Hand-over after the visit to the limb-fitting service

They build the devices they fit in their own workshop and repair them on home visits, with hand tools and parts from general catalogues. They want a powered left hand for below-elbow amputees, worked by the muscles left in the forearm. Volume is ten a year. Materials, bought parts and outside work should stay under 600 euros a device, with no tooling to pay off.

**Fit**
- It must match the sound arm within 5 mm: 250 mm from elbow crease to wrist, 185 mm from wrist to middle fingertip.
- The stump ends about 100 mm from the elbow crease and is 70 to 95 mm across. Wearers complain of sweating in closed sleeves.
- The wearer puts it on, takes it off and changes the battery with one hand.
- At most 700 g, battery included.

**Use**
- Carry 0.5 kg on the open palm, 65 mm from the wrist.
- Push along the line of the forearm, up to 200 N.
- Pick up a coin or a pen, with at least 5 N between thumb and finger.
- Hold a full half-litre bottle, 65 mm across.
- Close within one second.
- Two hours of gripping on a charge. They already charge 7.4 V lithium packs and want to keep to that voltage.

**Surroundings**
- Dry indoor use up to 30 °C. Sweat from the stump must not reach the electrics.
- Skin, hair and sleeves must be kept out of the drive, and the sound hand must be able to switch everything off.

They expect the first one to be tried on a wearer before the rest are built.

**Design reasoning**

**What the stump leaves free**

The sound arm fixes the length: 250 mm of forearm and 185 mm of hand. The stump takes about 100 mm from the elbow, so some 150 mm behind the wrist is empty. That is where the drive, battery and electronics go. A motor in the palm would fill its heel, where the cords, the wrist screws and the thumb's root already meet.

A cast, closed socket would hold best, but each wearer would need a new one, and closed sleeves are what they complain of. I choose an open trough with two straps. It is 3.5 mm of ABS, printed upright in two halves and bonded at a lapped seam 123 mm behind the wrist. A failed print then loses only half of it.

**One motor for five digits**

Five small geared motors would give separate fingers, but at some 60 euros each they take half the budget. One standard-size hobby servo with steel gears costs far less and comes from any catalogue. It winds five nylon cords, one a digit, on a pulley of 8.5 mm cord radius. Its 170 degrees draw 8.5 × 2.97 = 25 mm.

A full grip needs about 160 N on the cords together, which is 160 × 8.5 = 1.4 N m. The servo gives 1.5 N m working and 3.0 N m at stall. The cords pull 4.5 to 13 mm above its case, so I ask for two ball bearings on the output and keep the pulley low round its horn.

Each cord runs unbroken to its fingertip. It stretches about 1 mm for 7 N (1800 N per unit strain over 260 mm), so the other digits go on closing when one meets the object. No springs or balance levers are needed. One digit held alone may see 120 N. The braid bears 300 N, but a knot leaves about half of that, so the knotted cord has to be pulled to failure, new and after wear at its bends.

A nylon fairlead has an eye level with each groove, so that the cords wind on square and dip to the wrist only behind it. A closed guard round the pulley and a hood as far as the wrist wall keep sleeves and fingers off from above and from the sides. From below, a finger could still reach the cords in the 31 mm between fairlead and wrist wall, so the fairlead carries a floor of 1.5 mm under them, and two low walls beside its screws.

**Fifteen joints that open themselves**

The cords only close the hand, so each joint needs a return spring. A pinned hinge would need a separate spring beside it, in fingers 12.5 to 18.5 mm wide, where the cord wants the middle. A hand made wholly of rubber would have hinges and springs in one piece, but its joints must also take the cord's thrust. On a web of 10 × 2 mm, 120 N makes 6 MPa, and rubber of 44 MPa modulus would give by 6 / 44 = 14%.

So I separate the two jobs. Sixteen rigid pieces, the palm and fifteen segments, are joined by fifteen flexures of 95 Shore A polyurethane. Beside each flexure a round heel of 2.5 mm radius seats in a socket after 0.2 mm and takes thrust, side load and twist. The flexure bends, and bears only the thrust of that first 0.2 mm. It is 6 mm free, so at 90 degrees it is strained 13% for each millimetre of thickness: 26% at 2 mm, 39% at 3 mm.

Thickness and width set the order of closing. A 10 × 2 mm knuckle flexure has 44 × 10 × 2³ / 12 / 6 = 49 N mm a radian; those of the thumb's two outer joints, 13 × 3 mm, have 215. Half closed, a finger's cord acts on arms of about 10, 6 and 4 mm, so the knuckle leads and the finger wraps round the object. With 40 N on the cord the knuckle gets 0.4 N m, of which the flexure takes a tenth.

All fifteen hinges lie in one plane, above a flat back. The thumb's root hinge runs along the arm and swings the thumb over the palm. In this layout the pads of thumb and index finger cannot face each other, so each tip has a flat under its rubber, turned toward the other. The remaining fingers pass the thumb and curl on.

Sixteen moulds for ten hands a year are out of the question. The rigid pieces are sintered in PA12, which needs no supports in their pockets and cord slots. The palm is hollow, with two 4.2 mm holes to let the powder out. The flexures are laser-cut from sheet, in six profiles. Bare nylon is slippery, so there are bought rubber caps on the fingertips and chloroprene pads on segments and palm.

**Keeping the stump in, and out of the electrics**

Two 25 mm hook-and-loop straps run over the stump and out through slots in the trough's walls. Each turns back onto itself, so that one hand pulls it tight. Off the arm they are stowed round the shell's back. At 20 N of tension I estimate 32 N of press at the front strap and 36 N at the rear. Palm up with the payload, the device tips about the elbow edge with 6.2 × 212 + 4.9 × 314 = 2.9 N m. The straps give 32 × 79 + 36 × 26 = 3.5 N m.

They also press the skin onto three electrodes on the trough's floor, which stand 5.6 mm up on foam rings. Their leads lie in a groove.

A wall across the trough keeps sweat from the electrics and takes the wearer's push. It is solid ABS, 4.6 mm thick, and rests on the legs of the board's frame, 46 mm apart. With 200 N in the middle, 200 × 46 / 4 = 2300 N mm on a strip 30 mm high (106 mm³) gives 22 MPa. ABS printed flat bears about 35. The leads' groove would let sweat through under the wall, so it is filled there with silicone sealant before the board goes in.

The board is covered, and its switch stands through the cover and cuts everything. The two-cell 7.4 V pack clips in beside the servo, with both ends free for finger and thumb.

**Putting it together**

The hand is built first, from the palm outward: flexures bonded and pinned, then pads and caps, then the cords drawn in from the tips. It goes onto the wrist wall with two dowels and four M3 screws. The rear shell, battery holder, servo, fairlead and pulley follow. Each cord is clamped on top of the pulley, where slack is taken up later; the guard comes off with three screws. Electrodes, stump wall, board, cover, battery and straps come last. A torn flexure is a workshop job, since its tabs are bonded and pinned. For home visits, screws must hold the tabs without glue; their hold is to be tested.

**Against the note**

- Sound arm: met, 249 and 184 mm.
- Stump: met at 95 mm across, with 98 mm inside at the stump wall and 108 mm of free length. One of 70 mm has 28 mm of room sideways, so side pads have to be worked out for it. The straps' hold and one-handed use are to be tested on a wearer.
- Mass: still open. The finished pieces add up to about 635 g. That leaves 65 g for the side pads, brake, glove and longer thumb. Weigh the first one with them.
- 0.5 kg on the palm: met at the wrist, which sees about 0.5 N m with the hand's own weight, or 500 / (2 × 19) = 13 N on each upper screw; an M3 insert in nylon holds several hundred. The straps are to be tested.
- 200 N push: met for the stump wall by the sum above, if it lands level with the legs. A thick stump can push higher, which is still to be calculated; the frame's legs, the wrist and the knuckles are to be tested.
- Pinch: about 7 N estimated, to be tested. The thumb meets the index finger only.
- Bottle: met only in part. Laid at 35 degrees through the thumb's web it should bear 7 N along its axis but only 2 N outward; held squarer, it is pushed out. Full, it weighs 5 N, so the thumb must reach farther round it; its length has to be worked out, with the pinch set anew and the middle finger still free to pass.
- Closing: 170 / 440 = 0.4 s unloaded, to be tested loaded.
- Two hours of grip: gears and cords each pass about 0.7 of the load, so holding takes a quarter of the closing torque. At 0.3 A and 5.5 V that is 1.7 W from 5.9 Wh, or three hours after losses; to be tested.
- 7.4 V: met. Changing the battery with one hand is to be tested, since its plug must be pulled too.
- 30 °C: missed after long grips. Holding warms the servo by an estimated 23 K, to 53 °C, and from 48 °C the board allows only the holding current, so the next grip is weak. A pulley brake must hold the grip without current, even when power fails, and let go when the servo opens the hand or the sound hand frees it. Its drag and its room have to be worked out, as closing leaves the servo 0.1 N m to spare and the guard clears the pulley by only 0.45 mm.
- Sweat: to be tested, above all at the sealed lead groove.
- Guarding: met in part. Behind the wrist, a slit of 3 mm along the servo's case can still take in a hair, and the cords lie bare in the finger notches, which can pinch skin. The hand needs a stretch glove over its notches that leaves the rubber tips and pads bare; closing, opening and grip in it are to be tested.
- Switch: met; its knob stands 4.3 mm out of the cover and cuts drive and logic together.
- Muscle control: one signal channel is provided; its threshold is to be set on the wearer. The controller's program, which must also keep the limits on current and heat, is not part of this design and is needed before the trial.
- Cost: not costed, so the 600 euros are not shown. The single servo, the absence of tooling and the catalogue parts serve it; sintering, laser cutting and bought parts must be priced for ten before release.

Three weak spots remain. The servo has no brake, so a grip slackens when power goes. The drive stands 31 mm over the trough's rims; a sleeve has to be tried over it, and the hood reshaped if it snags. And heels that rub can slow the opening, so every digit of the first hand must be seen to spring back after a long grip.

These changes are not yet in the model that follows. Next:

1. Shut skin out of the notches, and hair out of the slit.
2. Prove the brake, powered and unpowered.
3. Shape the thumb round a full bottle.
4. Change a flexure with hand tools.
5. Pad the trough's sides for thin stumps.

The first two and the controller's program hold up its release for the wearer's trial, the others for the remaining hands.

design.py (build123d, millimetres) builds the pieces and their assembly, and ends with product, the parts list, where each made piece names the folder of its shop programs. Its other words: bodies: what moves as one, the first standing still; joins: how the copies of a body hold; joints: a tree, each at 0 in the pose drawn; couples: gears, screws, belts and cables; cables: drawn only; order: each copy with the way it comes from, and how far; show: about six seconds of the product at work; stands: false if it is held, hung or bolted down; mounted: what a wall, door or bench holds; flexes: a piece that bends as the hinge; in_place: wound, tied or threaded where it sits; carries: the load of its use; yearly: how many are made in a year; spec: the ratings, loads, sizes and flows of such a product; drives: what moves each axis; tools: tool points with their payload. Part 1 of 3:

FILE: design.py
"""Myoelectric transradial prosthesis: a notched left hand, curled by five cords from one servo, on an open forearm support."""
from bisect import bisect
from functools import cache
from itertools import accumulate
from math import acos, atan2, cos, degrees, hypot, pi, radians, sin, sqrt, tan

from build123d import *


# ---------------------------------------------------------------- support
# Origin in the middle of the wrist face; y toward the fingers, z = 0 at the rims.
WALL = 3.5
SHELL_ROWS = [  # y, half width, depth under the rims, height over them, fullness (2 is an ellipse)
    (2, 28.5, 21.5, 20, 2.3), (-16, 32.5, 27, 22, 2.3), (-32, 37, 33, 24, 2.3), (-60, 42, 39, 27, 2.3), (-88, 46, 42, 30, 2.3),
    (-123, 50.5, 44, 33, 2.3), (-155, 54, 46.5, 35, 2.2), (-192, 57, 49, 37, 2), (-222, 57, 50, 38, 1.9), (-252, 55.5, 50, 38, 1.9)]
AXIS_HEIGHT = max(row[2] for row in SHELL_ROWS)
SEAM_Y, ELBOW_Y, ELBOW_CORNER = -123, -249, 3
COLLAR_Y, COLLAR_TOP, RIM_Y, RIM_BLEND = -3, 20.5, -29, 25  # the slope from the collar down to the rims
WRIST_WALL_TOP, WRIST_WALL_FOOT = 7, 14  # thickness of the wrist wall
BAND, BAND_LAP, BAND_BACK, BAND_RAMP, BOND = 4.5, 7, 5, 6, 0.15
SEAM_NICK = 1
FLOOR_Z, FLOOR_Y, FLOOR_FRONT_W, FLOOR_REAR_W = -26, -42, 45, 52
SERVO_Y, BLOCK_GAP, BLOCK_W, BLOCK_H = -74, 42, 19, 27
FRONT_BLOCK, REAR_BLOCK = 9, 11
BLOCK_TOP = FLOOR_Z + BLOCK_H
LEAD_NOTCH = 6.5  # the servo lead's way under the rear block
FRAME_Y, FRAME_W, FRAME_BAR, FRAME_LEG, FRAME_TOP, LEG_H = -105, 69, 4.5, 26.5, -9, 11
BAY_Y = FRAME_Y - FRAME_BAR
LEDGE_W = 7  # the board's ledges inside the legs
PIN_ROOM_L, PIN_ROOM_DEPTH = 12, 3  # in the ledges, for the pins of a socket and of the switch
STUMP_WALL_T, STUMP_WALL_TOP = 4.6, 16  # across the trough behind the legs: it keeps the stump and its sweat from the electrics
LEAD_IN, RIM_EDGE = 0.4, 0.6
# Two hook-and-loop straps bind the stump into the trough, onto the electrodes. Worn, each runs over the stump, out through a slot
# in either wall and back onto itself, so that one hand draws it tight. Off the arm they are stowed round the shell's back.
STRAPS = {"front": -170, "rear": -223}
STRAP_W, STRAP_L, STRAP_T, STRAP_PLAY = 25, 300, 1.5, 0.2
STRAP_SLOT, STRAP_SLOT_Z, STRAP_SLOT_EDGE = 4, -16, 1  # for 25 mm webbing: a slot's width, its level under the rims, the radius of its edges
STRAP_FOLD, STRAP_TAB_DIP = 1.2, 45  # a fold's centre behind the edge that it wraps, and degrees from a slot to the end of a stowed tab

# ---------------------------------------------------------------- hand
# Same origin in x and y; z = 0 is the plane of all fifteen hinges.
HINGE_Z, BACK = -9, -6  # hinge plane under the rims, back of the hand under the hinges
WIDEST_Z, KEEL = 2, -7.5
PALM_FULL, FINGER_FULL = 3.3, 3.2
PALM_ROWS = [  # y, left, right, top, x of the hollow, its depth
    (-1, -28.5, 28.5, 24, 1, 1), (6, -35, 34, 24.5, 1, 2), (14, -43, 38.5, 25, 1, 3), (30, -48, 43.5, 24, -1, 5), (46, -48, 46.5, 22, -7, 6),
    (60, -47, 47.5, 19.5, -17, 5), (72, -43, 47.5, 17, -26, 3.5), (80, -40, 47.5, 15.5, -30, 2), (92, -39, 46.5, 14.5, -30, 1), (108, -37.5, 45, 13, -30, 0)]
THENAR_SLOPE, HOLLOW_SLOPE = 13, 28  # widths of the hollow's two sides
KNUCKLE_LINE = [(-55, 98), (-36, 103), (-14, 104), (4, 102), (16, 97.5), (31, 90), (46, 81), (60, 71)]
KNUCKLE_ROUND = [(BACK, 0), (0, 0), (5, 2.5), (10, 7), (15, 14), (21, 26), (27, 42)]  # height, set-back of the palm's front
PALM_LINE, PALM_LINE_W, PALM_LINE_DEPTH, PALM_LINE_STATIONS = ((0, -1), (7, 100)), 1, 1.5, 16
HOLLOW_PLAN = [(1, 11), (29, 11), (39, 35), (40, 72), (12, 88), (-30, 92), (-30, 50), (-18, 34)]  # under the channels
PALM_WALL, HOLLOW_CORNER, HOLLOW_ROOF, HOLLOW_FALL = 2.5, 4, 6, 3.5  # the roof's height at the wrist, and its slope
POWDER_HOLES, POWDER_HOLE_Z, POWDER_HOLE_D = (7, 13), -1.2, 4.2
DIGITS = {  # knuckle, splay, segment lengths, widths at root, joints and tip, heights of the pads
    "index": dict(at=(-27.5, 106), splay=-5, lengths=(23, 27, 21), widths=(18.5, 17, 15.5, 13), pads=(9, 11, 10)),
    "middle": dict(at=(-3, 105.5), splay=3, lengths=(24, 30, 24.5), widths=(16.5, 17.5, 16, 14.5), pads=(9.5, 11.5, 10.5)),
    "ring": dict(at=(20, 100), splay=9, lengths=(27, 25, 23), widths=(17.5, 16.5, 15, 13), pads=(10.5, 10.5, 10)),
    "little": dict(at=(39, 90.5), splay=12, lengths=(27.5, 21, 17.5), widths=(14, 15, 14, 12.5), pads=(10, 9, 9)),
    "thumb": dict(at=(-65, 57), splay=-64, lengths=(33, 27), widths=(26, 19, 16.5), pads=(12, 11))}
FINGERS = ("index", "middle", "ring", "little")
STUB, STUB_TOP, TIP_ROUND, PAD_ROUND, SHOULDER = 16, 9, 6, 8, 1.5
TIP_FLAT, TIP_Z = 0.4, 2.5  # what is left of the section at a fingertip, and the height of its middle
# The thumb's and the index finger's tips each have a flat under the rubber, and the two lie face to face in a pinch
PINCH_FLATS = {"thumb": (65, 15, 5), "index": (-50, 35, 2)}  # roll from the palm side toward the other tip, pitch toward its own end, distance from the middle of that end
THUMB_WAIST = (13, 21)  # how far along the first segment, width there
ROOT_AT, ROOT_END, ROOT_RUN_OUT = (-42, 46), 75, (-12, 26, 0)  # the thumb's root hinge runs along the arm
THENAR_TOP, THENAR_ROUND = 25, 36  # the root notch blends into the ball of the thumb
METACARPAL_ROWS = [  # from the root hinge outward: distance, wrist side, finger side, top
    (-3, -36, 27.5, 16), (4, -29, 27.5, 16), (10, -21.5, 27.5, 15.5), (16, -14, 25, 15), (24, -4, 22.5, 14), (32, 1, 23, 13)]
# Each notch's two faces lean from upright by these angles; they meet, as the stop, at their sum.
FINGER_NOTCHES = ((40, 50), (45, 45), (35, 35))
THUMB_NOTCH = (45, 45)
SLIT, CREASE, LEDGE_Z, LEDGE_LIP = 0.2, 1.2, -3, -2.6  # the backs of two segments meet as the opening stop
# On both sides of its web each segment has a round heel, which seats in a socket of the one before when the cord has pressed the web 0.2 shorter.
# The heels then take the cord's thrust (7 MPa at 120 N), side loads and twist, so that a web bears 30 N of the 80 at which it would sway
HEEL_R, HEEL_PLAY = 2.5, 0.2
WEB, WEB_Z, WEB_PLAY = 6, -0.8, 0.4  # a flexure's free length; this far behind the hinge it has that length both straight and shut
TAB, TAB_PLAY, TAB_CORNER, TAB_ROOT, TAB_PITCH = 7, 0.1, 1, 0.7, 28  # its bonded tabs
PIN_D, PIN_L, PIN_AT, PIN_SUNK = 2.5, 6, 5.5, 1.7  # a pin from the back of the hand locks each tab
FLEXURE_RUBBER, FLEXURE_MODULUS = ("rubber PU", "polyurethane rubber, 95 Shore A"), 44  # stock, grade and MPa. At a stop of 90 degrees, a web is strained 13% for each mm of its thickness.
# Half closed, a web draws its heels into their sockets. No sheet is thinner than 2, so that each web springs back against that friction even without play.
FLEXURES = {  # web width, tab width, tabs a side, sheet
    "knuckle": (10, 10, 1, 2), "wide": (11, 11, 1, 2.5), "narrow": (8, 8, 1, 2.5), "pinch": (9, 9, 1, 3), "thumb": (13, 13, 1, 3), "root": (36, 8, 2, 2)}
# 49, 105, 76, 148, 215 and 78 N mm a radian: the digits swing from their roots, and the outer joints bend as they meet the object.
STIFFNESS = {kind: FLEXURE_MODULUS * count * tab * sheet ** 3 / 12 / WEB for kind, (_, tab, count, sheet) in FLEXURES.items()}
FLEXURE_AT = {"index": ("knuckle", "wide", "pinch"), **dict.fromkeys(("middle", "ring"), ("knuckle", "wide", "narrow")), "little": ("narrow",) * 3, "thumb": ("thumb",) * 2}
CAP_T, CAP_RIM = 1, 1.5  # a cap's wall, and its rim beyond the notch
GRIP_PADS = {"finger": (10.5, 7, 1.5, 1.5), "thumb": (14, 12, 3, 1.5), "palm": (21, 29, 6, 2)}  # width, length, corner, sheet
GRIP_PROUD, GRIP_PLAY, GRIP_RUBBER = 0.3, 0.15, ("rubber CR", "chloroprene rubber, 40 Shore A")
PALM_PADS = [((19.5, 64, 18.2), (-8, 0, 0)), ((-10.5, 80.5, 15), (-3, -4.5, 90))]  # middle of the face, and how it is turned

# ---------------------------------------------------------------- cords
# Each cord runs unbroken from the pulley to its tip. Its stretch, about 7 N a millimetre, lets the other digits
# go on closing when one meets the object. A grip puts 20 to 70 N on a cord, one digit held alone 120.
CORD, CORD_STIFFNESS, CORD_FREE = 0.8, 1800, 260  # waxed nylon braid of 300 N: diameter, N for each unit of strain, loaded length
CORD_ORDER = ("thumb", *FINGERS)
CHANNEL, SLOT_W, SLOT_FLOOR, TIP_BORE = 2.3, 2, 0.8, 1.6  # bores in the palm, slots over the segments' pockets
# At every mouth the cord turns on a lip, round a radius of three diameters whose centre lies in the notch's face.
LIP_R, LIP_WRAP, FLARE, MOUTH_L = 2, 25, 70, 2
# How far up the faces the lips lie. Half closed, a finger's cord acts on arms of 10, 6 and 4 mm, so the knuckle leads and the finger wraps.
# The end joints of thumb and index finger have arms of 3 mm, so that their tips don't curl under in a pinch.
LIP_AT = {**dict.fromkeys(FINGERS, (13, 9.5, 7)), "index": (13, 9.5, 6), "little": (13, 8.5, 7), "thumb": (8.5, 7)}
# The thumb's cord crosses its root aslant and high up, on an arm of 8 to 11 mm
# Its three throats, in the palm and at both ends of the metacarpal's bore: place along the hinge, and how far up the notch's face
THUMB_EYES, EYE_DEPTH, EYE_R, EYE_FLARE = ((-9.5, 14.5), (-1.5, 13.5), (-5, 12)), 2.4, 3.5, 60  # each lies this far behind its face, and flares on this radius
EYE_HEADING, EYE_RUN = 50, 4  # its bore in the palm curves out to this angle from the arm, and ends in a short straight
CORD_PITCH, CORD_Z, WRIST_THROAT, WRIST_HOLE = 6, 16, 2, 3.2  # at the wrist, where no cord turns by more than 21 degrees
STOP_D, STOP_L, STOP_CUP, STOP_FLOOR = 3.5, 4, 2.7, 1  # a cup for the knot at the cord's end
STOP_PROUD = {"index": 1.6, "middle": -0.4, "ring": 1.6, "little": -0.4, "thumb": -0.4}
STOP_TILT = {"index": 13}  # toward the nail, which keeps this cup behind the rubber that pinches

# ---------------------------------------------------------------- wrist joint
WRIST_SCREWS = [(x, z) for z in (3, 13) for x in (-19, 19)]  # x, z on the hand: over 2 mm of wall round each insert, and a driver passes beside the servo
WRIST_DOWELS = [(-11, 7), (11, 7)]
WRIST_GRIP, INSERT_D, INSERT_L, INSERT_RELIEF, DOWEL_D, DOWEL_L = 5, 4, 6, 1.5, 3, 10
M3, M3_CLEAR, SMALL_CLEAR, HEAD_CLEAR, PUSH_FIT = 3, 3.4, 2.4, 6.4, 0.2

# ---------------------------------------------------------------- drive
# The servo that the two blocks are for, with its horn, pulley, fairlead and cord guide
# Standard-size hobby servo: case 40.5 x 20, four holes on 48.5 x 10, 25-tooth spline. z = 0 under its tabs.
CASE_L, CASE_W, CASE_BELOW, CASE_ABOVE, CASE_TABS, CASE_TAB_T = 40.5, 20, 26.5, 10, 54, 2.5
SERVO_HOLES, SERVO_HOLE_D, SHAFT_OFFSET, BOSS_D, BOSS_TOP = (10, 48.5), 4.3, 10, 13, 12
SPLINE_D, SPLINE_ROOT, SPLINE_TEETH, SPLINE_TOP, SPLINE_THREAD = 5.9, 5.4, 25, 16, 7
SERVO_LEAD_Z, SERVO_PILOT, SERVO_PILOT_L = -23.7, 2.3, 12
SERVO_SCREWS = [(x * SERVO_HOLES[0] / 2, SHAFT_OFFSET + y * SERVO_HOLES[1] / 2) for y in (1, -1) for x in (-1, 1)]
CASE_CORNER, CASE_EDGE, CASE_SEAMS, CASE_SEAM_W = 1.5, 0.8, (-21.5, -1.5), 0.4
CASE_RIB_W, CASE_RIB_H = 1.5, 2  # on top of each tab
SERVO_TRAVEL, SERVO_ASIDE = 170, 13  # it goes in beside the blocks, so that its lead clears the rear one
SERVO_TOUCH = {"thumb": 120, "index": 120}  # where these tips meet in the empty hand; the rest of the travel squeezes
SERVO_STALL, SERVO_RATED = 3.0, 1.5  # N m at 5.5 V; 2.1 A at stall
HORN_FLATS, HORN_Z, HORN_TOP = 12, 12.5, 17
# The pulley sits low round the horn: a full grip's 160 N pull 4.5 to 13 mm over the case, about as hard as a 20 mm arm does at this servo's stall.
PULLEY_Z, PULLEY_H, PULLEY_WEB, SMALL_PILOT = 12.8, 12.2, 2, 1.75
CORD_RADIUS = 8.5  # 170 degrees draw 25 mm
GROOVE_FIRST, GROOVE_PITCH, GROOVE_FLOOR, GROOVE_MOUTH, GROOVE_RIM, GROOVE_EDGE = 1.7, 2.1, 0.9, 1.3, 0.9, 0.2
GROOVE_Z = {digit: GROOVE_FIRST + k * GROOVE_PITCH for k, digit in enumerate(CORD_ORDER)}
ANCHOR_ANGLE, ANCHOR_W, ANCHOR_FLOOR = -150, 4.4, 7.2  # after this much dead wrap the cords climb a slot to the pulley's top
# There each is set, and squeezed in a round turn under a washer that bears on nothing else. That holds 70 N, where 60 can reach it;
# a stopper knot in the tail, against the washer's rim, backs it up.
CLAMP_CIRCLE, CLAMP_PITCH, CLAMP_PILOT_L, WASHER = 6, 66, 9, (2.7, 6, 0.5)
CORD_SQUEEZED, CLAMP_TURN_R, CLAMP_WRAP, CLAMP_KNOT = 0.4, 1.5, 320, (1.9, 3.7)
CLAMP_ANGLE = {digit: ANCHOR_ANGLE + 180 + (k - 2) * CLAMP_PITCH for k, digit in enumerate(CORD_ORDER)}
# The fairlead has an eye in the plane of each groove, so that the cords wind on square and dip to the wrist only behind it.
FAIRLEAD_Y, FAIRLEAD_PITCH, FAIRLEAD_W, FAIRLEAD_T, FAIRLEAD_TOP, FAIRLEAD_BORE, FAIRLEAD_FLARE = 40.5, 4, 22, 5, 26.5, 1.6, 35
GUIDE_GAP, GUIDE_R, GUIDE_LOW, GUIDE_TOP, GUIDE_FOOT, GUIDE_RIB = 0.45, 13.5, 12.4, 30, 4, 3.6
GUIDE_WINDOW_X, GUIDE_WINDOW_TOP, GUIDE_CHEEK, GUIDE_CHEEK_TOP, DRIVER_D = 2.5, 24.5, 11, 20, 6
HOOD_T, HOOD_ROUND, HOOD_BEND, HOOD_KNEE, HOOD_NOSE = 1.5, 3, 10, 47, (74, 3, 16.5)  # the guide's hood; at the wrist wall: y, lower edge, top
HOOD_SCREW, HOOD_BOSS, HOOD_PILOT_L = (-5, FAIRLEAD_Y), 8, 6

# ---------------------------------------------------------------- electrics
# The controller that the frame is for, its cover, the battery beside the servo, and the electrodes
BOARD_W, BOARD_L, BOARD_T, BOARD_CORNER, BOARD_Z = 59, 25.5, 1.6, 1.5, -12
BOARD_HOLES, BOARD_PILOT_L = (52.5, 19), 6.5
BOARD_SCREWS = [(x * BOARD_HOLES[0] / 2, y * BOARD_HOLES[1] / 2) for y in (1, -1) for x in (-1, 1)]
BOARD_Y = BAY_Y - FRAME_LEG / 2
SWITCH_AT, SWITCH_BODY, SWITCH_KNOB, SWITCH_THROW = (-25.5, 0), (4.4, 8.6, 4.7), (2, 2, 6), 2
SWITCH_LUGS, SWITCH_LUG_HOLE, BATTERY_PIN_HOLE = 8.2, 1.5, 1.9
TRIMMER_AT, LAMP_AT, PEEP_D = (19, 9.6), (-19.6, -11), 3
COVER_ROOM, COVER_T, COVER_BOSS, COVER_PLAY = 5.2, 1.2, 5.4, 0.3
COVER_TOP = BOARD_T + COVER_ROOM + COVER_T
BATTERY_T, BATTERY_L, BATTERY_H = 15, 53, 29  # two 14500 cells, one over the other, with their protection board
BATTERY_AT, BATTERY_LIFT, BATTERY_PLAY, BATTERY_END_PLAY = (21.5, -70), 6.5, 0.1, 0.5
HOLDER_T, HOLDER_FOOT, CLIP_W, CLIP_PITCH, CLIP_BARB = 1.8, 2, 12, 20, 0.6  # the clips let go at about 8 N
HOLDER_SCREWS, HOLDER_HEAD, HOLDER_PILOT_L = [(-3.5, -21), (-3.5, 21)], 4.8, 5.5  # the heads lie 3 mm under the pack
SOCKETS = {  # middle of the pin row on the board, poles, pitch, body, how far it stands aside of its pins, height of the plug over the board
    "battery": dict(at=(8.5, 9), turn=0, poles=3, pitch=3.5, body=(12, 5.2, 8), aside=0, top=17),  # Amass MR30
    "servo": dict(at=(-17.5, 9.3), turn=0, poles=3, pitch=2.54, body=(9.6, 5.8, 8.9), aside=0, top=14),  # keyed servo plug
    "electrode": dict(at=(25.5, 0), turn=90, poles=3, pitch=2, body=(7.9, 4.5, 6), aside=-0.55, top=8),  # JST PH
    "thermistor": dict(at=(17, -5.7), turn=0, poles=2, pitch=1.5, body=(4.5, 3.5, 4.5), aside=-0.45, top=6)}  # JST ZH
SOCKET_WALL, SOCKET_FLOOR, KEY_W, PLUG_GRIP = 0.7, 1.6, 1.2, 0.05
WIRE, HEAVY_WIRE, THIN_WIRE = 1.4, 1.6, 0.9
THERMISTOR, THERMISTOR_AT = (1.5, 10, 4), (21, -12)  # bonded to the servo's case beside its motor, on the battery's side
ELECTRODE_D, ELECTRODE_H, ELECTRODE_SEAT = 12, 2.4, 0.8
ELECTRODES = (-160, -180, -200)  # on the trough's floor, where the stump lies: two over the extensors, one reference
CUSHION_T, CUSHION_HOLE = 4, 4  # a foam ring lifts each 5.6 mm against the skin, and gives 2
LEAD_GROOVE_W, LEAD_GROOVE_DEPTH, LEAD_GROOVE_END = 3.4, 2, -131  # the leads lie sealed in it, under the rings and the stump wall

# ---------------------------------------------------------------- frames
ARM = Pos(0, 0, AXIS_HEIGHT + STRAP_PLAY + STRAP_T)  # it lies on its rear strap
HAND = ARM * Pos(0, 0, HINGE_Z)
ROOT = Pos(*ROOT_AT) * Rot(0, 0, 90)
SERVO = ARM * Pos(0, SERVO_Y - SHAFT_OFFSET, BLOCK_TOP)
PULLEY = SERVO * Pos(0, 0, PULLEY_Z)
BOARD = ARM * Pos(0, BOARD_Y, BOARD_Z)
HOLDER = ARM * Pos(*BATTERY_AT, FLOOR_Z)
ON_BASE = (Align.CENTER, Align.CENTER, Align.MIN)
UNDER_TOP = (Align.CENTER, Align.CENTER, Align.MAX)
FAR = 150  # reach of a cut that goes right through


def point(frame, *xyz):
    return (frame * Pos(*xyz)).position


def way(frame, *xyz):
    return (point(frame, *xyz) - frame.position).normalized()


def aimed(start, end):
    """A frame at start whose z points to end, with x level and y upward."""
    along = Vector(end) - Vector(start)
    return Plane(start, x_dir=Vector(0, 0, 1).cross(along), z_dir=along).location


def hinge(digit, k):
    """Frame of a digit's k-th hinge on the hand: x along the hinge, y toward the tip."""
    d = DIGITS[digit]
    return Pos(*d["at"]) * Rot(0, 0, -d["splay"]) * Pos(0, sum(d["lengths"][:k]))


def notch(digit, k):
    return THUMB_NOTCH if digit == "thumb" else FINGER_NOTCHES[k]


def hinges(digit):
    """A digit's joints from the palm out: frame, notch and flexure."""
    root = [(ROOT, THUMB_NOTCH, "root")] * (digit == "thumb")
    return root + [(hinge(digit, k), notch(digit, k), kind) for k, kind in enumerate(FLEXURE_AT[digit])]


def on_face(side, lean, reach, depth=0.0, x=0.0):
    """A point in a joint's frame, reach up a notch's face and depth behind it; side is 1 for the face toward the tip."""
    a = radians(lean)
    return Vector(x, side * (reach * sin(a) + depth * cos(a)), reach * cos(a) - depth * sin(a))


def lips(digit, k):
    """The centres of the two lips at a digit's k-th hinge, in its frame."""
    return [on_face(side, lean, LIP_AT[digit][k]) for side, lean in zip((-1, 1), notch(digit, k))]


def crossing(digit, j):
    """Where the cord lies on the two sides of a digit's j-th joint, in the joint's frame."""
    wrap, k = radians(LIP_WRAP), j - (digit == "thumb")
    eyes = [on_face(side, THUMB_NOTCH[0], reach, EYE_DEPTH, x) for side, (x, reach) in zip((-1, 1, -1), THUMB_EYES)]
    if k < 0:
        return eyes[:2]
    spots = [on_face(side, lean, LIP_AT[digit][k] - CORD_BEND * cos(wrap), CORD_BEND * sin(wrap)) for side, lean in zip((-1, 1), notch(digit, k))]
    return [eyes[2], spots[1]] if digit == "thumb" and k == 0 else spots


def on_hand(digit, j):
    return [point(hinges(digit)[j][0], spot) for spot in crossing(digit, j)]


def throat(lip, toward):
    """The middle of a bore that heads that way, where it passes under its lip."""
    return point(aimed(lip, lip + toward), 0, -LIP_R - CHANNEL / 2, 0)


CORD_BEND = LIP_R + CORD / 2
WRIST_EYE = {digit: Vector((k - 2) * CORD_PITCH, WRIST_THROAT, CORD_Z) for k, digit in enumerate(CORD_ORDER)}
PALM_EYE = {digit: throat(lip := point(hinge(digit, 0), lips(digit, 0)[0]), lip - WRIST_EYE[digit]) for digit in FINGERS}
FAIRLEAD_EYE = {digit: Vector((k - 2) * FAIRLEAD_PITCH, FAIRLEAD_Y, PULLEY_Z + GROOVE_Z[digit]) for k, digit in enumerate(CORD_ORDER)}  # on the servo


def solve(rising, low, high):
    """Where a rising function passes zero, or the end that is nearest to it."""
    for _ in range(24):
        middle = (low + high) / 2
        low, high = (middle, high) if rising(middle) < 0 else (low, middle)
    return low


def free_pose(digit, servo):
    """A free digit's joint angles: one tension balances all its flexures, and the joints and the stretch take up what the pulley draws."""
    def joint(j):
        (ax, ay, az), (bx, by, bz) = crossing(digit, j)
        _, leans, kind = hinges(digit)[j]
        return (lambda a: hypot(bx - ax, by * cos(a) - bz * sin(a) - ay, by * sin(a) + bz * cos(a) - az)), STIFFNESS[kind], radians(sum(leans))

    def angles(tension, step=0.001):
        return [solve(lambda a: stiffness * a - tension * (span(a) - span(a + step)) / step, 0, most) for span, stiffness, most in joints]

    def drawn(tension):
        return tension * CORD_FREE / CORD_STIFFNESS + sum(span(0) - span(a) for (span, _, _), a in zip(joints, angles(tension)))

    joints = [joint(j) for j in range(len(hinges(digit)))]
    return [round(degrees(a), 1) for a in angles(solve(lambda tension: drawn(tension) - CORD_RADIUS * radians(servo), 0, 100))]


# ---------------------------------------------------------------- sculpted bodies
def row_at(rows, s, run):
    """The row at s on curves that pass through the given rows and never overshoot them."""
    steps = [b - a for a, b in zip(run, run[1:])]
    rates = [[(v - u) / h for u, v in zip(a, b)] for a, b, h in zip(rows, rows[1:], steps)]
    slopes = [rates[0], *([2 * p * q / (p + q) if p * q > 0 else 0 for p, q in zip(a, b)] for a, b in zip(rates, rates[1:])), rates[-1]]
    k = min(bisect(run, s), len(steps)) - 1
    t, h = (s - run[k]) / steps[k], steps[k]
    return [(1 + 2 * t) * (1 - t) ** 2 * a + t * (1 - t) ** 2 * h * p + t * t * (3 - 2 * t) * b + t * t * (t - 1) * h * q
            for a, b, p, q in zip(rows[k], rows[k + 1], slopes[k], slopes[k + 1])]


def evenly(rows, count):
    """Rows at even steps, since a loft through uneven sections bulges."""
    run = [0, *accumulate(hypot(b[0] - a[0], max(abs(v - u) for u, v in zip(a[1:4], b[1:4]))) for a, b in zip(rows, rows[1:]))]
    return [row_at(rows, run[-1] * k / (count - 1), run) for k in range(count)]


def oval(y, left, right, low, high, mid, full, count=24, seam=-1, hollow=(0, 0)):
    """A section across y, widest at mid; hollow: place and depth of a dip in its top."""
    points = []
    for k in range(count):
        u, v = -seam * sin(2 * pi * k / count), seam * cos(2 * pi * k / count)
        r = (abs(u) ** full + abs(v) ** full) ** (-1 / full)
        x = (left + right) / 2 + (right - left) / 2 * u * r
        off = (x - hollow[0]) / (THENAR_SLOPE if x < hollow[0] else HOLLOW_SLOPE)
        top = high - hollow[1] / (1 + off * off) ** 2
        points.append(Vector(x, y, mid + v * r * (top - mid if v > 0 else mid - low)))
    return Face(Wire([Edge.make_spline(points, periodic=True, parameters=list(range(count + 1)))]))


def lofted(sections, ruled=False):
    with BuildPart() as body:
        loft(sections, ruled=ruled)
    return body.part


def shell_oval(row, inset):
    y, half, depth, height, full = row
    return oval(y, inset - half, half - inset, inset - depth, height - inset, 0, full, seam=1)


def shell_row(y):
    return row_at(SHELL_ROWS, -y, [-row[0] for row in SHELL_ROWS])


@cache
def shell_body(inset):
    """The forearm, less inset all round."""
    return lofted([shell_oval(row, inset) for row in evenly(SHELL_ROWS, 14)])


@cache
def digit_skin(digit, inset=0):
    """A whole digit before it is notched, from its stub in the palm to its round tip; less inset all round."""
    d = DIGITS[digit]
    stations = [0, *accumulate(d["lengths"])]
    tip, tops = stations.pop() - inset, [pad + SHOULDER for pad in d["pads"]]
    rows = [(s, w - 2 * inset, KEEL + 2 * inset, max(tops[max(k - 1, 0):k + 1]) - inset) for k, (s, w) in enumerate(zip(stations, d["widths"]))]
    if digit == "thumb":
        rows = [(-WEB, rows[0][1] + 2, *rows[0][2:]), rows[0], (*THUMB_WAIST, *rows[0][2:]), *rows[1:]]
    else:
        rows.insert(0, (-STUB, d["widths"][0] - 3, KEEL, STUB_TOP))
    width, low, high = d["widths"][-1] - 2 * inset, BACK + 1 + inset, d["pads"][-1] - 1 - inset
    for f in (1, 0.95, 0.85, 0.7, 0.55, TIP_FLAT):
        rows.append((tip - (TIP_ROUND - inset) * (1 - sqrt(1 - f * f) / sqrt(1 - TIP_FLAT ** 2)), width * f, TIP_Z + (low - TIP_Z) * f, TIP_Z + (high - TIP_Z) * f))
    return lofted([oval(s, -w / 2, w / 2, low, high, (low + high) / 2, FINGER_FULL) for s, w, low, high in evenly(rows, 30)])


def notch_side(lean, rise):
    """One side of a joint in side view, from the back of the hand up to rise on the notch face."""
    slope = tan(radians(lean))
    return [(SLIT / 2 + CREASE, BACK), (SLIT / 2, BACK + CREASE), (SLIT / 2, SLIT / 2 / slope), (rise * slope, rise)]


def beyond_notch(lean, side, reach=FAR / 4):
    """Side view of all that a segment gives up at a joint; side is 1 if the segment lies toward the tip."""
    edge = notch_side(lean, reach)
    corners = [(edge[0][0] + 1, BACK - 1), *edge[1:], (-reach, reach), (-reach, BACK - 1)]
    with BuildSketch() as cut:
        Polygon(*[(side * s, z) for s, z in corners][::side], align=None)
        if side > 0:
            Circle(HEEL_R, mode=Mode.SUBTRACT)
        else:
            Circle(HEEL_R + HEEL_PLAY)
    return cut.sketch


def notch_cut(lean, side, width):
    with BuildPart() as cut:
        extrude(Plane.YZ * beyond_notch(lean, side), amount=width / 2, both=True)
    return cut.part


def blind_hole(d, depth):
    """A hole along z, with a lead-in at z = 0."""
    with BuildPart() as hole:
        Cylinder(d / 2, depth, align=ON_BASE)
        Cone(d / 2 + LEAD_IN, d / 2, LEAD_IN, align=ON_BASE)
    return hole.part


def pin_spots(kind):
    count = FLEXURES[kind][2]
    return [((k - (count - 1) / 2) * TAB_PITCH, side * PIN_AT) for side in (-1, 1) for k in range(count)]


def pocket(kind):
    """Room for a flexure: its web's window between the heels, its tabs and their glue with a lead-in at each mouth, and the holes of their pins."""
    web, tab, count, sheet = FLEXURES[kind]
    with BuildSketch() as mouth:
        Rectangle(tab + 2 * TAB_PLAY, WEB + 2 * (TAB + TAB_PLAY))
        chamfer(mouth.vertices(), TAB_CORNER)
        if tab < web:
            RectangleRounded(tab + 2 * (TAB_PLAY + TAB_ROOT), WEB + 2 * LEAD_IN, TAB_ROOT)
        else:
            RectangleRounded(web + 2 * WEB_PLAY, WEB + 2 * LEAD_IN, LEAD_IN)
    with BuildPart() as room:
        with BuildSketch(Plane.XY.offset(WEB_Z)):
            with GridLocations(TAB_PITCH, 0, count, 1):
                add(mouth.sketch)
        extrude(amount=sheet / 2 + TAB_PLAY, both=True)
        with BuildSketch(Plane.YZ):
            Polygon((-WEB / 2, LEDGE_LIP), (0, LEDGE_Z), (WEB / 2, LEDGE_LIP), (WEB / 2, WEB), (-WEB / 2, WEB), align=None)
        extrude(amount=web / 2 + WEB_PLAY, both=True)
        with Locations(*[(x, y, BACK) for x, y in pin_spots(kind)]):
            add(blind_hole(PIN_D + PUSH_FIT, PIN_L + PIN_SUNK))
    return room.part


def bore(start, end, d=CHANNEL, radius=LIP_R, wrap=FLARE, flared=(True, True)):
    """A cord's bore from throat to throat. A flared end turns out on the lips' radius into a wide mouth."""
    length, narrow = (end - start).length, d / 2
    wide, flare = narrow + radius * (1 - cos(radians(wrap))), radius * sin(radians(wrap))
    with BuildPart() as room:
        with BuildSketch(Plane.XZ):
            with BuildLine():
                ends = []
                for z, out, flares in zip((0, length), (-1, 1), flared):
                    mouth = z + out * (flare + MOUTH_L)
                    ends.append((0, mouth + out * wide if flares else z))
                    if flares:
                        RadiusArc((narrow, z), (wide, z + out * flare), out * radius)
                        Line((wide, z + out * flare), (wide, mouth))
                        RadiusArc((wide, mouth), ends[-1], -out * wide)
                    else:
                        Line((narrow, z), ends[-1])
                Line((narrow, 0), (narrow, length))
                Line(*ends)
            make_face()
        revolve(axis=Axis.Z)
    return aimed(start, end) * room.part


def slot_floor(kind):
    return WEB_Z + FLEXURES[kind][3] / 2 + TAB_PLAY + SLOT_FLOOR


def slot(near, far, floor, end, aslant=False):
    """A cord's slot through a segment, under a roof that runs from lip to lip; near and far: their centres in side view.
    Where the cord comes in aslant, the slot's side turns out on the lips' radius too."""
    with BuildPart() as room:
        with BuildSketch(Plane.YZ):
            Polygon((0, floor), (end, floor), (end, far.Y), far, near, (0, near.Y), align=None)
            SlotCenterPoint((near + far) / 2, far, 2 * LIP_R, mode=Mode.SUBTRACT)
        extrude(amount=SLOT_W / 2 + LIP_R * aslant, both=True)
        if aslant:
            with BuildSketch(Plane.XY.offset(BACK)):
                with Locations((SLOT_W / 2, 0)):
                    Rectangle(2 * LIP_R, end, align=Align.MIN)
                with Locations((-SLOT_W / 2 - LIP_R, near.X)):
                    SlotCenterPoint((0, end / 2), (0, end), 2 * LIP_R)
            extrude(amount=FAR, mode=Mode.SUBTRACT)
    return room.part


def grip_pad(kind, play=0.0, over=0.0):
    """A rubber pad under z = 0 or, with play and over, its recess."""
    width, length, corner, sheet = GRIP_PADS[kind]
    with BuildPart() as part:
        with BuildSketch(Plane.XY.offset(-sheet)):
            RectangleRounded(width + 2 * play, length + 2 * play, corner + play)
        extrude(amount=sheet + over)
    return part.part


def on_wrist(x, z, y=0.0, toward=1):
    """A frame on the hand's wrist face whose z points to the fingers, or away from them."""
    return Pos(x, y, z) * Rot(-90 * toward, 0, 0)


# ---------------------------------------------------------------- hand
def crown(digit, k):
    """Where a segment's two notch faces would meet, the radius that rounds them off, and how far along its top lies."""
    length, pad = DIGITS[digit]["lengths"][k], DIGITS[digit]["pads"][k]
    near, far = radians(notch(digit, k)[1]), radians(notch(digit, k + 1)[0])
    crest = length / (tan(near) + tan(far))
    radius = (crest - pad) / (cos((near - far) / 2) / sin((near + far) / 2) - 1)
    return crest, radius, (pad - radius) * tan(near) + radius / cos(near)


PADDED = {"thumb": 0, **dict.fromkeys(FINGERS, 1)}  # the segment of each digit that has a pad


def pad_place(digit):
    """The face of a digit's pad, on its segment."""
    return Pos(0, crown(digit, PADDED[digit])[2], DIGITS[digit]["pads"][PADDED[digit]] + GRIP_PROUD)


def pinch_flat(digit, inset=0):
    """The plane of a tip's flat on its segment, facing outward."""
    roll, pitch, out = PINCH_FLATS[digit]
    facing = way(Rot(0, roll, 0) * Rot(-pitch, 0, 0), 0, 0, 1)
    return Plane(Vector(0, DIGITS[digit]["lengths"][-1], TIP_Z) + facing * (out - inset), z_dir=facing)


@cache
def segment(digit, k):
    """The outside of a digit's k-th segment, with its own hinge at the origin."""
    d = DIGITS[digit]
    length, near = d["lengths"][k], notch(digit, k)[1]
    skin = Pos(0, -sum(d["lengths"][:k])) * digit_skin(digit)
    last = k == len(d["lengths"]) - 1
    if last:
        crest, radius = d["pads"][k] + SHOULDER + 1, PAD_ROUND
        corners = [*notch_side(near, crest), (length + 2, crest), (length + 2, BACK)]
    else:
        crest, radius, _ = crown(digit, k)
        corners = [*notch_side(near, crest), *[(length - s, z) for s, z in notch_side(notch(digit, k + 1)[0], crest)[-2::-1]]]
    with BuildPart() as part:
        with BuildSketch(Plane.YZ) as side:
            Polygon(*corners[::-1], align=None)
            fillet(side.vertices().group_by(Axis.Y)[-1].sort_by(Axis.X)[0], radius)
            Circle(HEEL_R)
            if not last:
                with Locations((length, 0)):
                    Circle(HEEL_R + HEEL_PLAY, mode=Mode.SUBTRACT)
        extrude(amount=max(d["widths"]), both=True)
        add(skin, mode=Mode.INTERSECT)
        if last and digit in PINCH_FLATS:
            split(bisect_by=pinch_flat(digit), keep=Keep.BOTTOM)
    return part.part


@cache
def cap_room(digit):
    """All that lies outside the core of a last segment, from its cap's rim on."""
    d = DIGITS[digit]
    core = Pos(0, -sum(d["lengths"][:-1])) * digit_skin(digit, CAP_T)
    if digit in PINCH_FLATS:
        core = split(core, pinch_flat(digit, CAP_T), Keep.BOTTOM)
    rim = d["pads"][-1] * tan(radians(notch(digit, len(d["lengths"]) - 1)[1])) + CAP_RIM
    room = slab(rim, FAR / 2)
    with BuildPart() as part:
        add(room)
        add(core, mode=Mode.SUBTRACT)
    return part.part


def tip_bore(digit):
    """A frame where a last segment's bore passes the end of its pocket, z pointing out of the tip."""
    return on_wrist(0, TIP_Z, WEB / 2 + TAB) * Rot(-STOP_TILT.get(digit, 0), 0, 0)


def stop_seat(digit):
    """A frame on the floor of a cord stop's seat, on the last segment."""
    return tip_bore(digit) * Pos(0, 0, DIGITS[digit]["lengths"][-1] - WEB / 2 - TAB + STOP_PROUD[digit] - STOP_L)


def phalanx(digit, k):
    """A digit's k-th segment with its pockets, its cord's way and the seat of its pad or cap."""
    length, kinds = DIGITS[digit]["lengths"][k], FLEXURE_AT[digit]
    outside, near = segment(digit, k), Vector(*tuple(lips(digit, k)[1])[1:])
    rooms, last = [pocket(kinds[k])], k == len(kinds) - 1
    if last:
        end = WEB / 2 + TAB - 1
        rooms += [slot(near, Vector(end + 1, TIP_Z + TIP_BORE + LIP_R), slot_floor(kinds[k]), end), cap_room(digit)]
    else:
        far = Vector(length, 0) + Vector(*tuple(lips(digit, k + 1)[0])[1:])
        rooms += [slot(near, far, max(map(slot_floor, kinds[k:k + 2])), length, digit == "thumb"), Pos(0, length) * pocket(kinds[k + 1])]
    if k == PADDED[digit]:
        rooms.append(pad_place(digit) * grip_pad("thumb" if digit == "thumb" else "finger", GRIP_PLAY, 1))
    with BuildPart() as part:
        add(outside)
        for room in rooms:
            add(room, mode=Mode.SUBTRACT)
        if last:
            with Locations(tip_bore(digit) * Pos(0, 0, -LIP_R)):
                Cylinder(TIP_BORE / 2, length, align=ON_BASE, mode=Mode.SUBTRACT)
            with Locations(stop_seat(digit)):
                Cylinder((STOP_D + PUSH_FIT) / 2, 2 * STOP_L, align=ON_BASE, mode=Mode.SUBTRACT)
    return part.part


def cap(digit):
    """A fingertip cap as it is stretched over its segment, pierced for the cord's stop."""
    outside, room = segment(digit, len(DIGITS[digit]["lengths"]) - 1), cap_room(digit)
    with BuildPart() as part:
        add(outside)
        add(room, mode=Mode.INTERSECT)
        with Locations(stop_seat(digit)):
            Cylinder((STOP_D + PUSH_FIT) / 2, 2 * STOP_L, align=ON_BASE, mode=Mode.SUBTRACT)
    return part.part


def make_index_proximal():
    return phalanx("index", 0)


def make_index_medial():
    return phalanx("index", 1)


def make_index_distal():
    return phalanx("index", 2)


def make_middle_proximal():
    return phalanx("middle", 0)


def make_middle_medial():
    return phalanx("middle", 1)


def make_middle_distal():
    return phalanx("middle", 2)


def make_ring_proximal():
    return phalanx("ring", 0)


def make_ring_medial():
    return phalanx("ring", 1)


def make_ring_distal():
    return phalanx("ring", 2)


def make_little_proximal():
    return phalanx("little", 0)


def make_little_medial():
    return phalanx("little", 1)


def make_little_distal():
    return phalanx("little", 2)


def make_thumb_proximal():
    return phalanx("thumb", 0)


def make_thumb_distal():
    return phalanx("thumb", 1)


def make_thumb_cap():
    return cap("thumb")


def make_index_cap():
    return cap("index")


def make_middle_cap():
    return cap("middle")


def make_ring_cap():
    return cap("ring")


def make_little_cap():
    return cap("little")


def make_finger_pad():
    return grip_pad("finger")


def make_thumb_pad():
    return grip_pad("thumb")


def make_palm_pad():
    return grip_pad("palm")


def make_thumb_metacarpal():
    """The wedge between the thumb's root notch and its knuckle, with the root hinge at the origin."""
    to_root = ROOT.inverse()
    knuckle = to_root * hinge("thumb", 0)
    skin = lofted([oval(s, a, b, KEEL, top, WIDEST_Z, PALM_FULL, 32) for s, a, b, top in evenly(METACARPAL_ROWS, 10)])
    cuts = [notch_cut(THUMB_NOTCH[1], 1, FAR), knuckle * notch_cut(THUMB_NOTCH[0], -1, FAR), pocket("root"), knuckle * pocket("thumb")]
    cuts.append(to_root * bore(on_hand("thumb", 0)[1], on_hand("thumb", 1)[0], radius=EYE_R, wrap=EYE_FLARE))
    with BuildPart() as part:
        add(skin)
        split(bisect_by=Plane.XY.offset(BACK))
        for cut in cuts:
            add(cut, mode=Mode.SUBTRACT)
    return part.part


def palm_plan(z, back):
    """The palm in plan, from the wrist to the knuckle line drawn in by back."""
    front = [(x, y - back) for x, y in KNUCKLE_LINE]
    with BuildSketch(Plane.XY.offset(z)) as plan:
        with BuildLine():
            Spline(*front)
            Polyline(front[-1], (front[-1][0], 0), (front[0][0], 0), front[0])
        make_face()
    return plan.sketch


def thumb_way():
    """The middle of the thumb's bore in the palm: a short straight from the wrist, a curve, and a short straight to its throat in the root notch."""
    wrist, eye = WRIST_EYE["thumb"], on_hand("thumb", 0)[0]
    ahead, out = (eye - wrist - Vector(eye.X - wrist.X, 0, 0)).normalized(), way(Rot(0, 0, EYE_HEADING), 0, 1, 0)
    return wrist, Edge.make_spline([wrist + ahead * EYE_RUN, eye - out * EYE_RUN], [ahead, out]), eye


def make_palm():
    skin = lofted([oval(y, a, b, KEEL, top, WIDEST_Z, PALM_FULL, 56, hollow=(x, dip)) for y, a, b, top, x, dip in evenly(PALM_ROWS, 22)])
    outline = lofted([palm_plan(z, back) for z, back in KNUCKLE_ROUND])
    with BuildSketch() as root:  # the palm's side of the thumb's root notch
        edge = notch_side(THUMB_NOTCH[0], THENAR_TOP)
        Polygon((-FAR, BACK - 1), (edge[0][0] + 1, BACK - 1), *edge[1:], (FAR, THENAR_TOP), (FAR, FAR), (-FAR, FAR), align=None)
        fillet(root.vertices().sort_by_distance((*edge[-1], 0))[0], THENAR_ROUND)
        Circle(HEEL_R + HEEL_PLAY)
    root_section = Plane.XZ.offset(-ROOT_END) * Pos(ROOT_AT[0], 0) * root.sketch
    with BuildPart() as blank:
        add(skin)
        add(outline, mode=Mode.INTERSECT)
    with BuildPart() as line:  # the fine V-groove down the palm
        start, end = map(Vector, PALM_LINE)
        for k in range(PALM_LINE_STATIONS):
            spot = start + (end - start) * k / (PALM_LINE_STATIONS - 1)
            top = max(hit.Z for hit, _ in blank.part.find_intersection_points(Axis((spot.X, min(max(spot.Y, 1), end.Y - 3), 0), (0, 0, 1))))
            with BuildSketch(Plane.XZ.offset(-spot.Y)):
                Polygon((spot.X, top - PALM_LINE_DEPTH), (spot.X + 2 * PALM_LINE_W, top + 3 * PALM_LINE_DEPTH), (spot.X - 2 * PALM_LINE_W, top + 3 * PALM_LINE_DEPTH), align=None)
        loft()
    with BuildPart() as hollow:
        with BuildSketch(Plane.XY.offset(BACK + PALM_WALL)) as plan:
            Polygon(*HOLLOW_PLAN, align=None)
            fillet(plan.vertices(), HOLLOW_CORNER)
        extrude(amount=CORD_Z)
        split(bisect_by=Plane((0, 0, HOLLOW_ROOF), z_dir=(0, tan(radians(HOLLOW_FALL)), 1)), keep=Keep.BOTTOM)
        with Locations(*[on_wrist(x, POWDER_HOLE_Z, -1) for x in POWDER_HOLES]):
            Cylinder(POWDER_HOLE_D / 2, 2 * HOLLOW_PLAN[0][1], align=ON_BASE)
    stubs = [hinge(f, 0) * split(split(digit_skin(f), Plane.XZ), Plane.XY.offset(BACK)) for f in FINGERS]
    cuts = [hinge(f, 0) * notch_cut(notch(f, 0)[0], -1, DIGITS[f]["widths"][0] + 2) for f in FINGERS]
    cuts += [ROOT * pocket("root"), *[hinge(f, 0) * pocket(FLEXURE_AT[f][0]) for f in FINGERS]]
    cuts += [on_wrist(x, z) * blind_hole(INSERT_D, INSERT_L + INSERT_RELIEF) for x, z in WRIST_SCREWS]
    cuts += [on_wrist(x, z) * blind_hole(DOWEL_D + PUSH_FIT, DOWEL_L / 2 + PUSH_FIT) for x, z in WRIST_DOWELS]
    cuts += [Pos(at) * Rot(*turn) * grip_pad("palm", GRIP_PLAY, 3) for at, turn in PALM_PADS]
    wrist, curve, eye = thumb_way()
    with BuildPart() as bend:
        with BuildSketch(Plane(curve @ 0, z_dir=curve % 0)):
            Circle(CHANNEL / 2)
        sweep(path=curve)
    bores = [bore(WRIST_EYE[digit], PALM_EYE[digit]) for digit in FINGERS]
    bores += [bore(wrist, curve @ 0, flared=(True, False)), bend.part, bore(curve @ 1, eye, radius=EYE_R, wrap=EYE_FLARE, flared=(False, True))]
    with BuildPart() as part:
        add(blank.part)
        add(line.part, mode=Mode.SUBTRACT)
        add(hollow.part, mode=Mode.SUBTRACT)
        extrude(root_section, amount=ROOT_END + 1, dir=(0, -1, 0), mode=Mode.SUBTRACT)
        extrude(root_section, amount=Vector(ROOT_RUN_OUT).length, dir=Vector(ROOT_RUN_OUT).normalized(), mode=Mode.SUBTRACT)
        for stub in stubs:
            add(stub)
        add(cuts, mode=Mode.SUBTRACT)
        for room in bores:
            add(room, mode=Mode.SUBTRACT)
    return part.part


def flexure(kind):
    """A web with pierced tabs on both sides, cut from rubber sheet; its hinge line is x."""
    web, tab, count, sheet = FLEXURES[kind]
    with BuildPart() as part:
        with BuildSketch(Plane.XY.offset(WEB_Z)) as plan:
            with GridLocations(TAB_PITCH, 0, count, 1):
                Rectangle(tab, WEB + 2 * TAB)
            chamfer(plan.vertices(), TAB_CORNER)
            Rectangle(web, WEB)
            if roots := [v for v in plan.vertices() if abs(v.Y) < WEB and abs(v.X) < web / 2 - TAB_ROOT]:
                fillet(roots, TAB_ROOT)
            with Locations(*pin_spots(kind)):
                Circle(PIN_D / 2, mode=Mode.SUBTRACT)
        extrude(amount=sheet / 2, both=True)
    return part.part


def make_knuckle_flexure():
    return flexure("knuckle")


def make_wide_flexure():
    return flexure("wide")


def make_narrow_flexure():
    return flexure("narrow")


def make_pinch_flexure():
    return flexure("pinch")


def make_thumb_flexure():
    return flexure("thumb")


def make_root_flexure():
    return flexure("root")

# ---------------------------------------------------------------- support
def slab(y0, y1):
    with BuildPart() as part:
        with Locations((0, (y0 + y1) / 2, 0)):
            Box(FAR, abs(y1 - y0), FAR)
    return part.part


def opening():
    """All that is cut away over the rims, with the slope up to the collar."""
    slope = (COLLAR_Y - RIM_Y) / COLLAR_TOP
    with BuildPart() as part:
        with BuildSketch(Plane.YZ) as side:
            Polygon((ELBOW_Y - 9, 0), (RIM_Y, 0), (RIM_Y + slope * 3 * COLLAR_TOP, 3 * COLLAR_TOP), (ELBOW_Y - 9, 3 * COLLAR_TOP), align=None)
            fillet(side.vertices().group_by(Axis.Y)[0].sort_by(Axis.X)[-1], RIM_BLEND)
        extrude(amount=FAR / 2, both=True)
    return part.part


def make_front_shell():
    top, foot = COLLAR_TOP, -shell_row(-WRIST_WALL_FOOT)[2]
    with BuildPart() as room:
        add(shell_body(WALL))
        split(bisect_by=Plane((0, -WRIST_WALL_TOP, top), z_dir=(0, foot - top, WRIST_WALL_FOOT - WRIST_WALL_TOP)))
    front_face, rear_face = SERVO_Y + BLOCK_GAP / 2, SERVO_Y - BLOCK_GAP / 2
    inner, under = FRAME_W / 2 - FRAME_BAR, FRAME_TOP - LEG_H
    with BuildPart() as fittings:
        with BuildSketch(Plane.XY.offset(FLOOR_Z)):  # flat floor
            Polygon((-FLOOR_REAR_W / 2, FRAME_Y), (FLOOR_REAR_W / 2, FRAME_Y), (FLOOR_FRONT_W / 2, FLOOR_Y), (-FLOOR_FRONT_W / 2, FLOOR_Y), align=None)
        extrude(amount=-AXIS_HEIGHT)
        with Locations((0, FRAME_Y - FRAME_BAR / 2, FRAME_TOP)):  # bar of the frame
            Box(FRAME_W, FRAME_BAR, AXIS_HEIGHT, align=UNDER_TOP)
        add(shell_body(WALL / 2), mode=Mode.INTERSECT)
        for y, length in ((front_face + FRONT_BLOCK / 2, FRONT_BLOCK), (rear_face - REAR_BLOCK / 2, REAR_BLOCK)):  # servo blocks
            with Locations((0, y, FLOOR_Z)):
                Box(BLOCK_W, length, BLOCK_H, align=ON_BASE)
        chamfer(fittings.faces().sort_by(Axis.Z)[-2:].edges(), LEAD_IN)
        with Locations((0, rear_face - LEAD_NOTCH / 2, FLOOR_Z)):
            Box(BLOCK_W, LEAD_NOTCH, LEAD_NOTCH, align=ON_BASE, mode=Mode.SUBTRACT)
        with BuildSketch(Plane.XZ.offset(-BAY_Y)):  # legs, with the board's ledges
            Polygon((inner - LEDGE_W, under), (FRAME_W / 2, under), (FRAME_W / 2, FRAME_TOP), (inner, FRAME_TOP), (inner, BOARD_Z), (inner - LEDGE_W, BOARD_Z), align=None)
            mirror(about=Plane.YZ)
        extrude(amount=FRAME_LEG)
        with Locations((0, BOARD_Y, BOARD_Z)):
            Box(2 * inner, PIN_ROOM_L, PIN_ROOM_DEPTH, align=UNDER_TOP, mode=Mode.SUBTRACT)
    wrist = Pos(0, 0, HINGE_Z)
    holes = [Pos(x, SERVO_Y - SHAFT_OFFSET + y, BLOCK_TOP) * Rot(180, 0, 0) * blind_hole(SERVO_PILOT, SERVO_PILOT_L) for x, y in SERVO_SCREWS]
    holes += [Pos(x, BOARD_Y + y, BOARD_Z) * Rot(180, 0, 0) * blind_hole(SMALL_PILOT, BOARD_PILOT_L) for x, y in BOARD_SCREWS]
    holes += [wrist * on_wrist(x, z, toward=-1) * blind_hole(DOWEL_D + PUSH_FIT, DOWEL_L / 2 + PUSH_FIT) for x, z in WRIST_DOWELS]
    holes += [wrist * on_wrist(x, z, toward=-1) * blind_hole(M3_CLEAR, WRIST_WALL_FOOT) for x, z in WRIST_SCREWS]
    holes += [Pos(*BATTERY_AT) * Pos(x, y, FLOOR_Z) * Rot(180, 0, 0) * blind_hole(SMALL_PILOT, HOLDER_PILOT_L) for x, y in HOLDER_SCREWS]
    above = opening()
    length = slab(0, SEAM_Y)
    with BuildPart() as part:
        add(shell_body(0))
        add(length, mode=Mode.INTERSECT)
        add(room.part, mode=Mode.SUBTRACT)
        add(above, mode=Mode.SUBTRACT)
        chamfer(part.edges().filter_by(GeomType.BSPLINE).filter_by(lambda edge: edge.bounding_box().min.Z > -RIM_EDGE), RIM_EDGE)
        add(fittings.part)
        add(holes, mode=Mode.SUBTRACT)
        with Locations(*[wrist * on_wrist(x, z, -WRIST_GRIP, -1) for x, z in WRIST_SCREWS]):
            Cylinder(HEAD_CLEAR / 2, WRIST_WALL_FOOT - WRIST_GRIP, align=ON_BASE, mode=Mode.SUBTRACT)
        with Locations(*[wrist * aimed(WRIST_EYE[digit], point(HAND.inverse() * SERVO, FAIRLEAD_EYE[digit])) for digit in CORD_ORDER]):  # the cords pass the wrist wall without touching
            Cylinder(WRIST_HOLE / 2, WRIST_WALL_FOOT + WRIST_THROAT, align=ON_BASE, mode=Mode.SUBTRACT)
        with Locations(Pos(0, SEAM_Y, 0) * Rot(45, 0, 0)):
            Box(FAR, SEAM_NICK * sqrt(2), SEAM_NICK * sqrt(2), mode=Mode.SUBTRACT)
    return part.part


@cache
def trough_floor(y):
    """A frame on the trough's centre line, z pointing at the stump."""
    spot, normal = min(shell_body(WALL).find_intersection_points(Axis((0, y, 0), (0, 0, 1))), key=lambda hit: hit[0].Z)
    return Plane(spot, x_dir=(1, 0, 0), z_dir=(0, -normal.Y, -normal.Z)).location


def electrode_seat(y):
    return trough_floor(y) * Pos(0, 0, -ELECTRODE_SEAT)


@cache
def trough_wall(y, z, dip=0):
    """The middle of the trough's wall and its outward normal, on a line from the centre plane that dips under +x."""
    ray = Axis((0, y, z), way(Rot(0, dip, 0), 1, 0, 0))
    return max(shell_body(WALL / 2).find_intersection_points(ray), key=lambda hit: hit[0].dot(ray.direction))


def make_rear_shell():
    ramp = SEAM_Y - BAND_BACK
    bore = lofted([shell_oval(shell_row(y), inset) for y, inset in
                   ((SEAM_Y + BAND_LAP + 1, WALL + BAND), (ramp, WALL + BAND), (ramp - BAND_RAMP * 1.2, WALL - BAND * 0.2))], ruled=True)
    behind_seam = slab(SEAM_Y, ELBOW_Y - 1)
    with BuildPart() as lap:  # the lip that is bonded into the front shell
        add(shell_body(WALL + BOND))
        add(slab(SEAM_Y, SEAM_Y + BAND_LAP), mode=Mode.INTERSECT)
    with BuildPart() as band:
        add(shell_body(WALL / 2))
        add(slab(SEAM_Y, ramp - BAND_RAMP * 1.1), mode=Mode.INTERSECT)
        add(lap.part)
        add(bore, mode=Mode.SUBTRACT)
    with BuildPart() as groove:  # for the electrodes' leads
        with Locations((0, LEAD_GROOVE_END, 0)):
            Box(LEAD_GROOVE_W, LEAD_GROOVE_END - min(ELECTRODES) + CUSHION_HOLE / 2, FAR, align=(Align.CENTER, Align.MAX, Align.MAX))
        add(shell_body(WALL - LEAD_GROOVE_DEPTH), mode=Mode.INTERSECT)
    walls = [trough_wall(y, STRAP_SLOT_Z) for y in STRAPS.values()]
    with BuildPart() as slots:  # for the straps, square through both walls
        with BuildSketch(*[aimed(spot, spot + normal) for spot, normal in walls]):
            SlotCenterToCenter(STRAP_W, STRAP_SLOT)
        extrude(amount=WALL, both=True)
        mirror(about=Plane.YZ)
    seats = [electrode_seat(y) for y in ELECTRODES]
    with BuildPart() as part:
        add(shell_body(0))
        add(behind_seam, mode=Mode.INTERSECT)
        add(shell_body(WALL), mode=Mode.SUBTRACT)
        add(band.part)
        with BuildSketch(Plane.YZ) as side:
            Polygon((ELBOW_Y, 0), (ELBOW_Y, -FAR), (0, -FAR), (0, 0), align=None)
            fillet(side.vertices().sort_by_distance((ELBOW_Y, 0, 0))[0], ELBOW_CORNER)
        extrude(amount=FAR / 2, both=True, mode=Mode.INTERSECT)
        rim = part.edges().filter_by(GeomType.BSPLINE).filter_by(lambda edge: edge.center().Z > -ELBOW_CORNER or edge.center().Y < ELBOW_Y + 1)
        chamfer(rim, RIM_EDGE)  # no sharp edge against the arm
        add(slots.part, mode=Mode.SUBTRACT)
        fillet(part.edges(Select.LAST).filter_by(GeomType.BSPLINE), STRAP_SLOT_EDGE)
        add(groove.part, mode=Mode.SUBTRACT)
        with Locations(*seats):
            Cylinder((ELECTRODE_D + PUSH_FIT) / 2, CUSHION_T, align=ON_BASE, mode=Mode.SUBTRACT)
    return part.part


def make_stump_wall():
    """Bonded into the trough all round its foot; a push on it goes into the frame's legs."""
    front = BAY_Y - FRAME_LEG
    half = shell_row(front)[1]
    with BuildPart() as part:
        with BuildSketch(Plane.XZ.offset(-front)):
            Ellipse(half, STUMP_WALL_TOP)
            Rectangle(2 * half, AXIS_HEIGHT, align=(Align.CENTER, Align.MAX))
        extrude(amount=STUMP_WALL_T)
        chamfer(part.edges().filter_by(GeomType.ELLIPSE).group_by(Axis.Y)[0], STUMP_WALL_T / 2)
        add(shell_body(WALL + BOND), mode=Mode.INTERSECT)
    return part.part


def strap_section(y):
    """Half of a stowed strap across y: its outline, and its eye round the bar between slot and rim."""
    def at(out, z, dip=0):
        spot, normal = trough_wall(y, z, dip)
        return Vector(spot.X, spot.Z) + Vector(normal.X, normal.Z).normalized() * out

    inside, outside, tab = (WALL / 2 + STRAP_PLAY + k * STRAP_T for k in range(3))
    top, low = -STRAP_FOLD, STRAP_SLOT_Z + STRAP_SLOT / 2 + STRAP_FOLD
    bar, dips = (low, (low + top) / 2, top), range(0, 91, 15)
    with BuildSketch(Plane.XZ.offset(-y)) as outline:
        with BuildLine():
            under = Spline(*[at(inside, STRAP_SLOT_Z, dip) for dip in dips])
            back = Spline(*[at(outside, STRAP_SLOT_Z, dip) for dip in dips if dip >= STRAP_TAB_DIP])
            rise = ThreePointArc(*[at(-outside, z) for z in bar])
            fall = Spline(at(outside, top), *[at(tab, STRAP_SLOT_Z, dip) for dip in dips if dip <= STRAP_TAB_DIP])
            through = Line(under @ 0, at(0, STRAP_SLOT_Z))
            TangentArc(through @ 1, rise @ 0, tangent=through % 1)
            TangentArc(rise @ 1, fall @ 0, tangent=rise % 1)
            Line(fall @ 1, back @ 0)
            Line(back @ 1, under @ 1)
        make_face()
    with BuildSketch(Plane.XZ.offset(-y)) as eye:
        SlotArc(Edge.make_three_point_arc(*[at(0, z) for z in bar]), 2 * inside)
    return outline.sketch, eye.sketch


def strap(y):
    """Stowed round the shell's back: each end goes in at its slot, over the rim and down onto itself."""
    outlines, eyes = zip(*[strap_section(y + k * STRAP_W / 2) for k in (-1, 0, 1)])
    with BuildPart() as part:
        loft(outlines)
        loft(eyes, mode=Mode.SUBTRACT)
        mirror(about=Plane.YZ)
    return part.part


def make_front_strap():
    return strap(STRAPS["front"])


def make_rear_strap():
    return strap(STRAPS["rear"])


# ---------------------------------------------------------------- drive
def spline_section(play=0.0):
    """The 25-tooth servo spline."""
    corners = [((SPLINE_ROOT if k % 2 else SPLINE_D) / 2 + play, pi * k / SPLINE_TEETH) for k in range(2 * SPLINE_TEETH)]
    with BuildSketch() as teeth:
        Polygon(*[(r * cos(a), r * sin(a)) for r, a in corners], align=None)
    return teeth.sketch
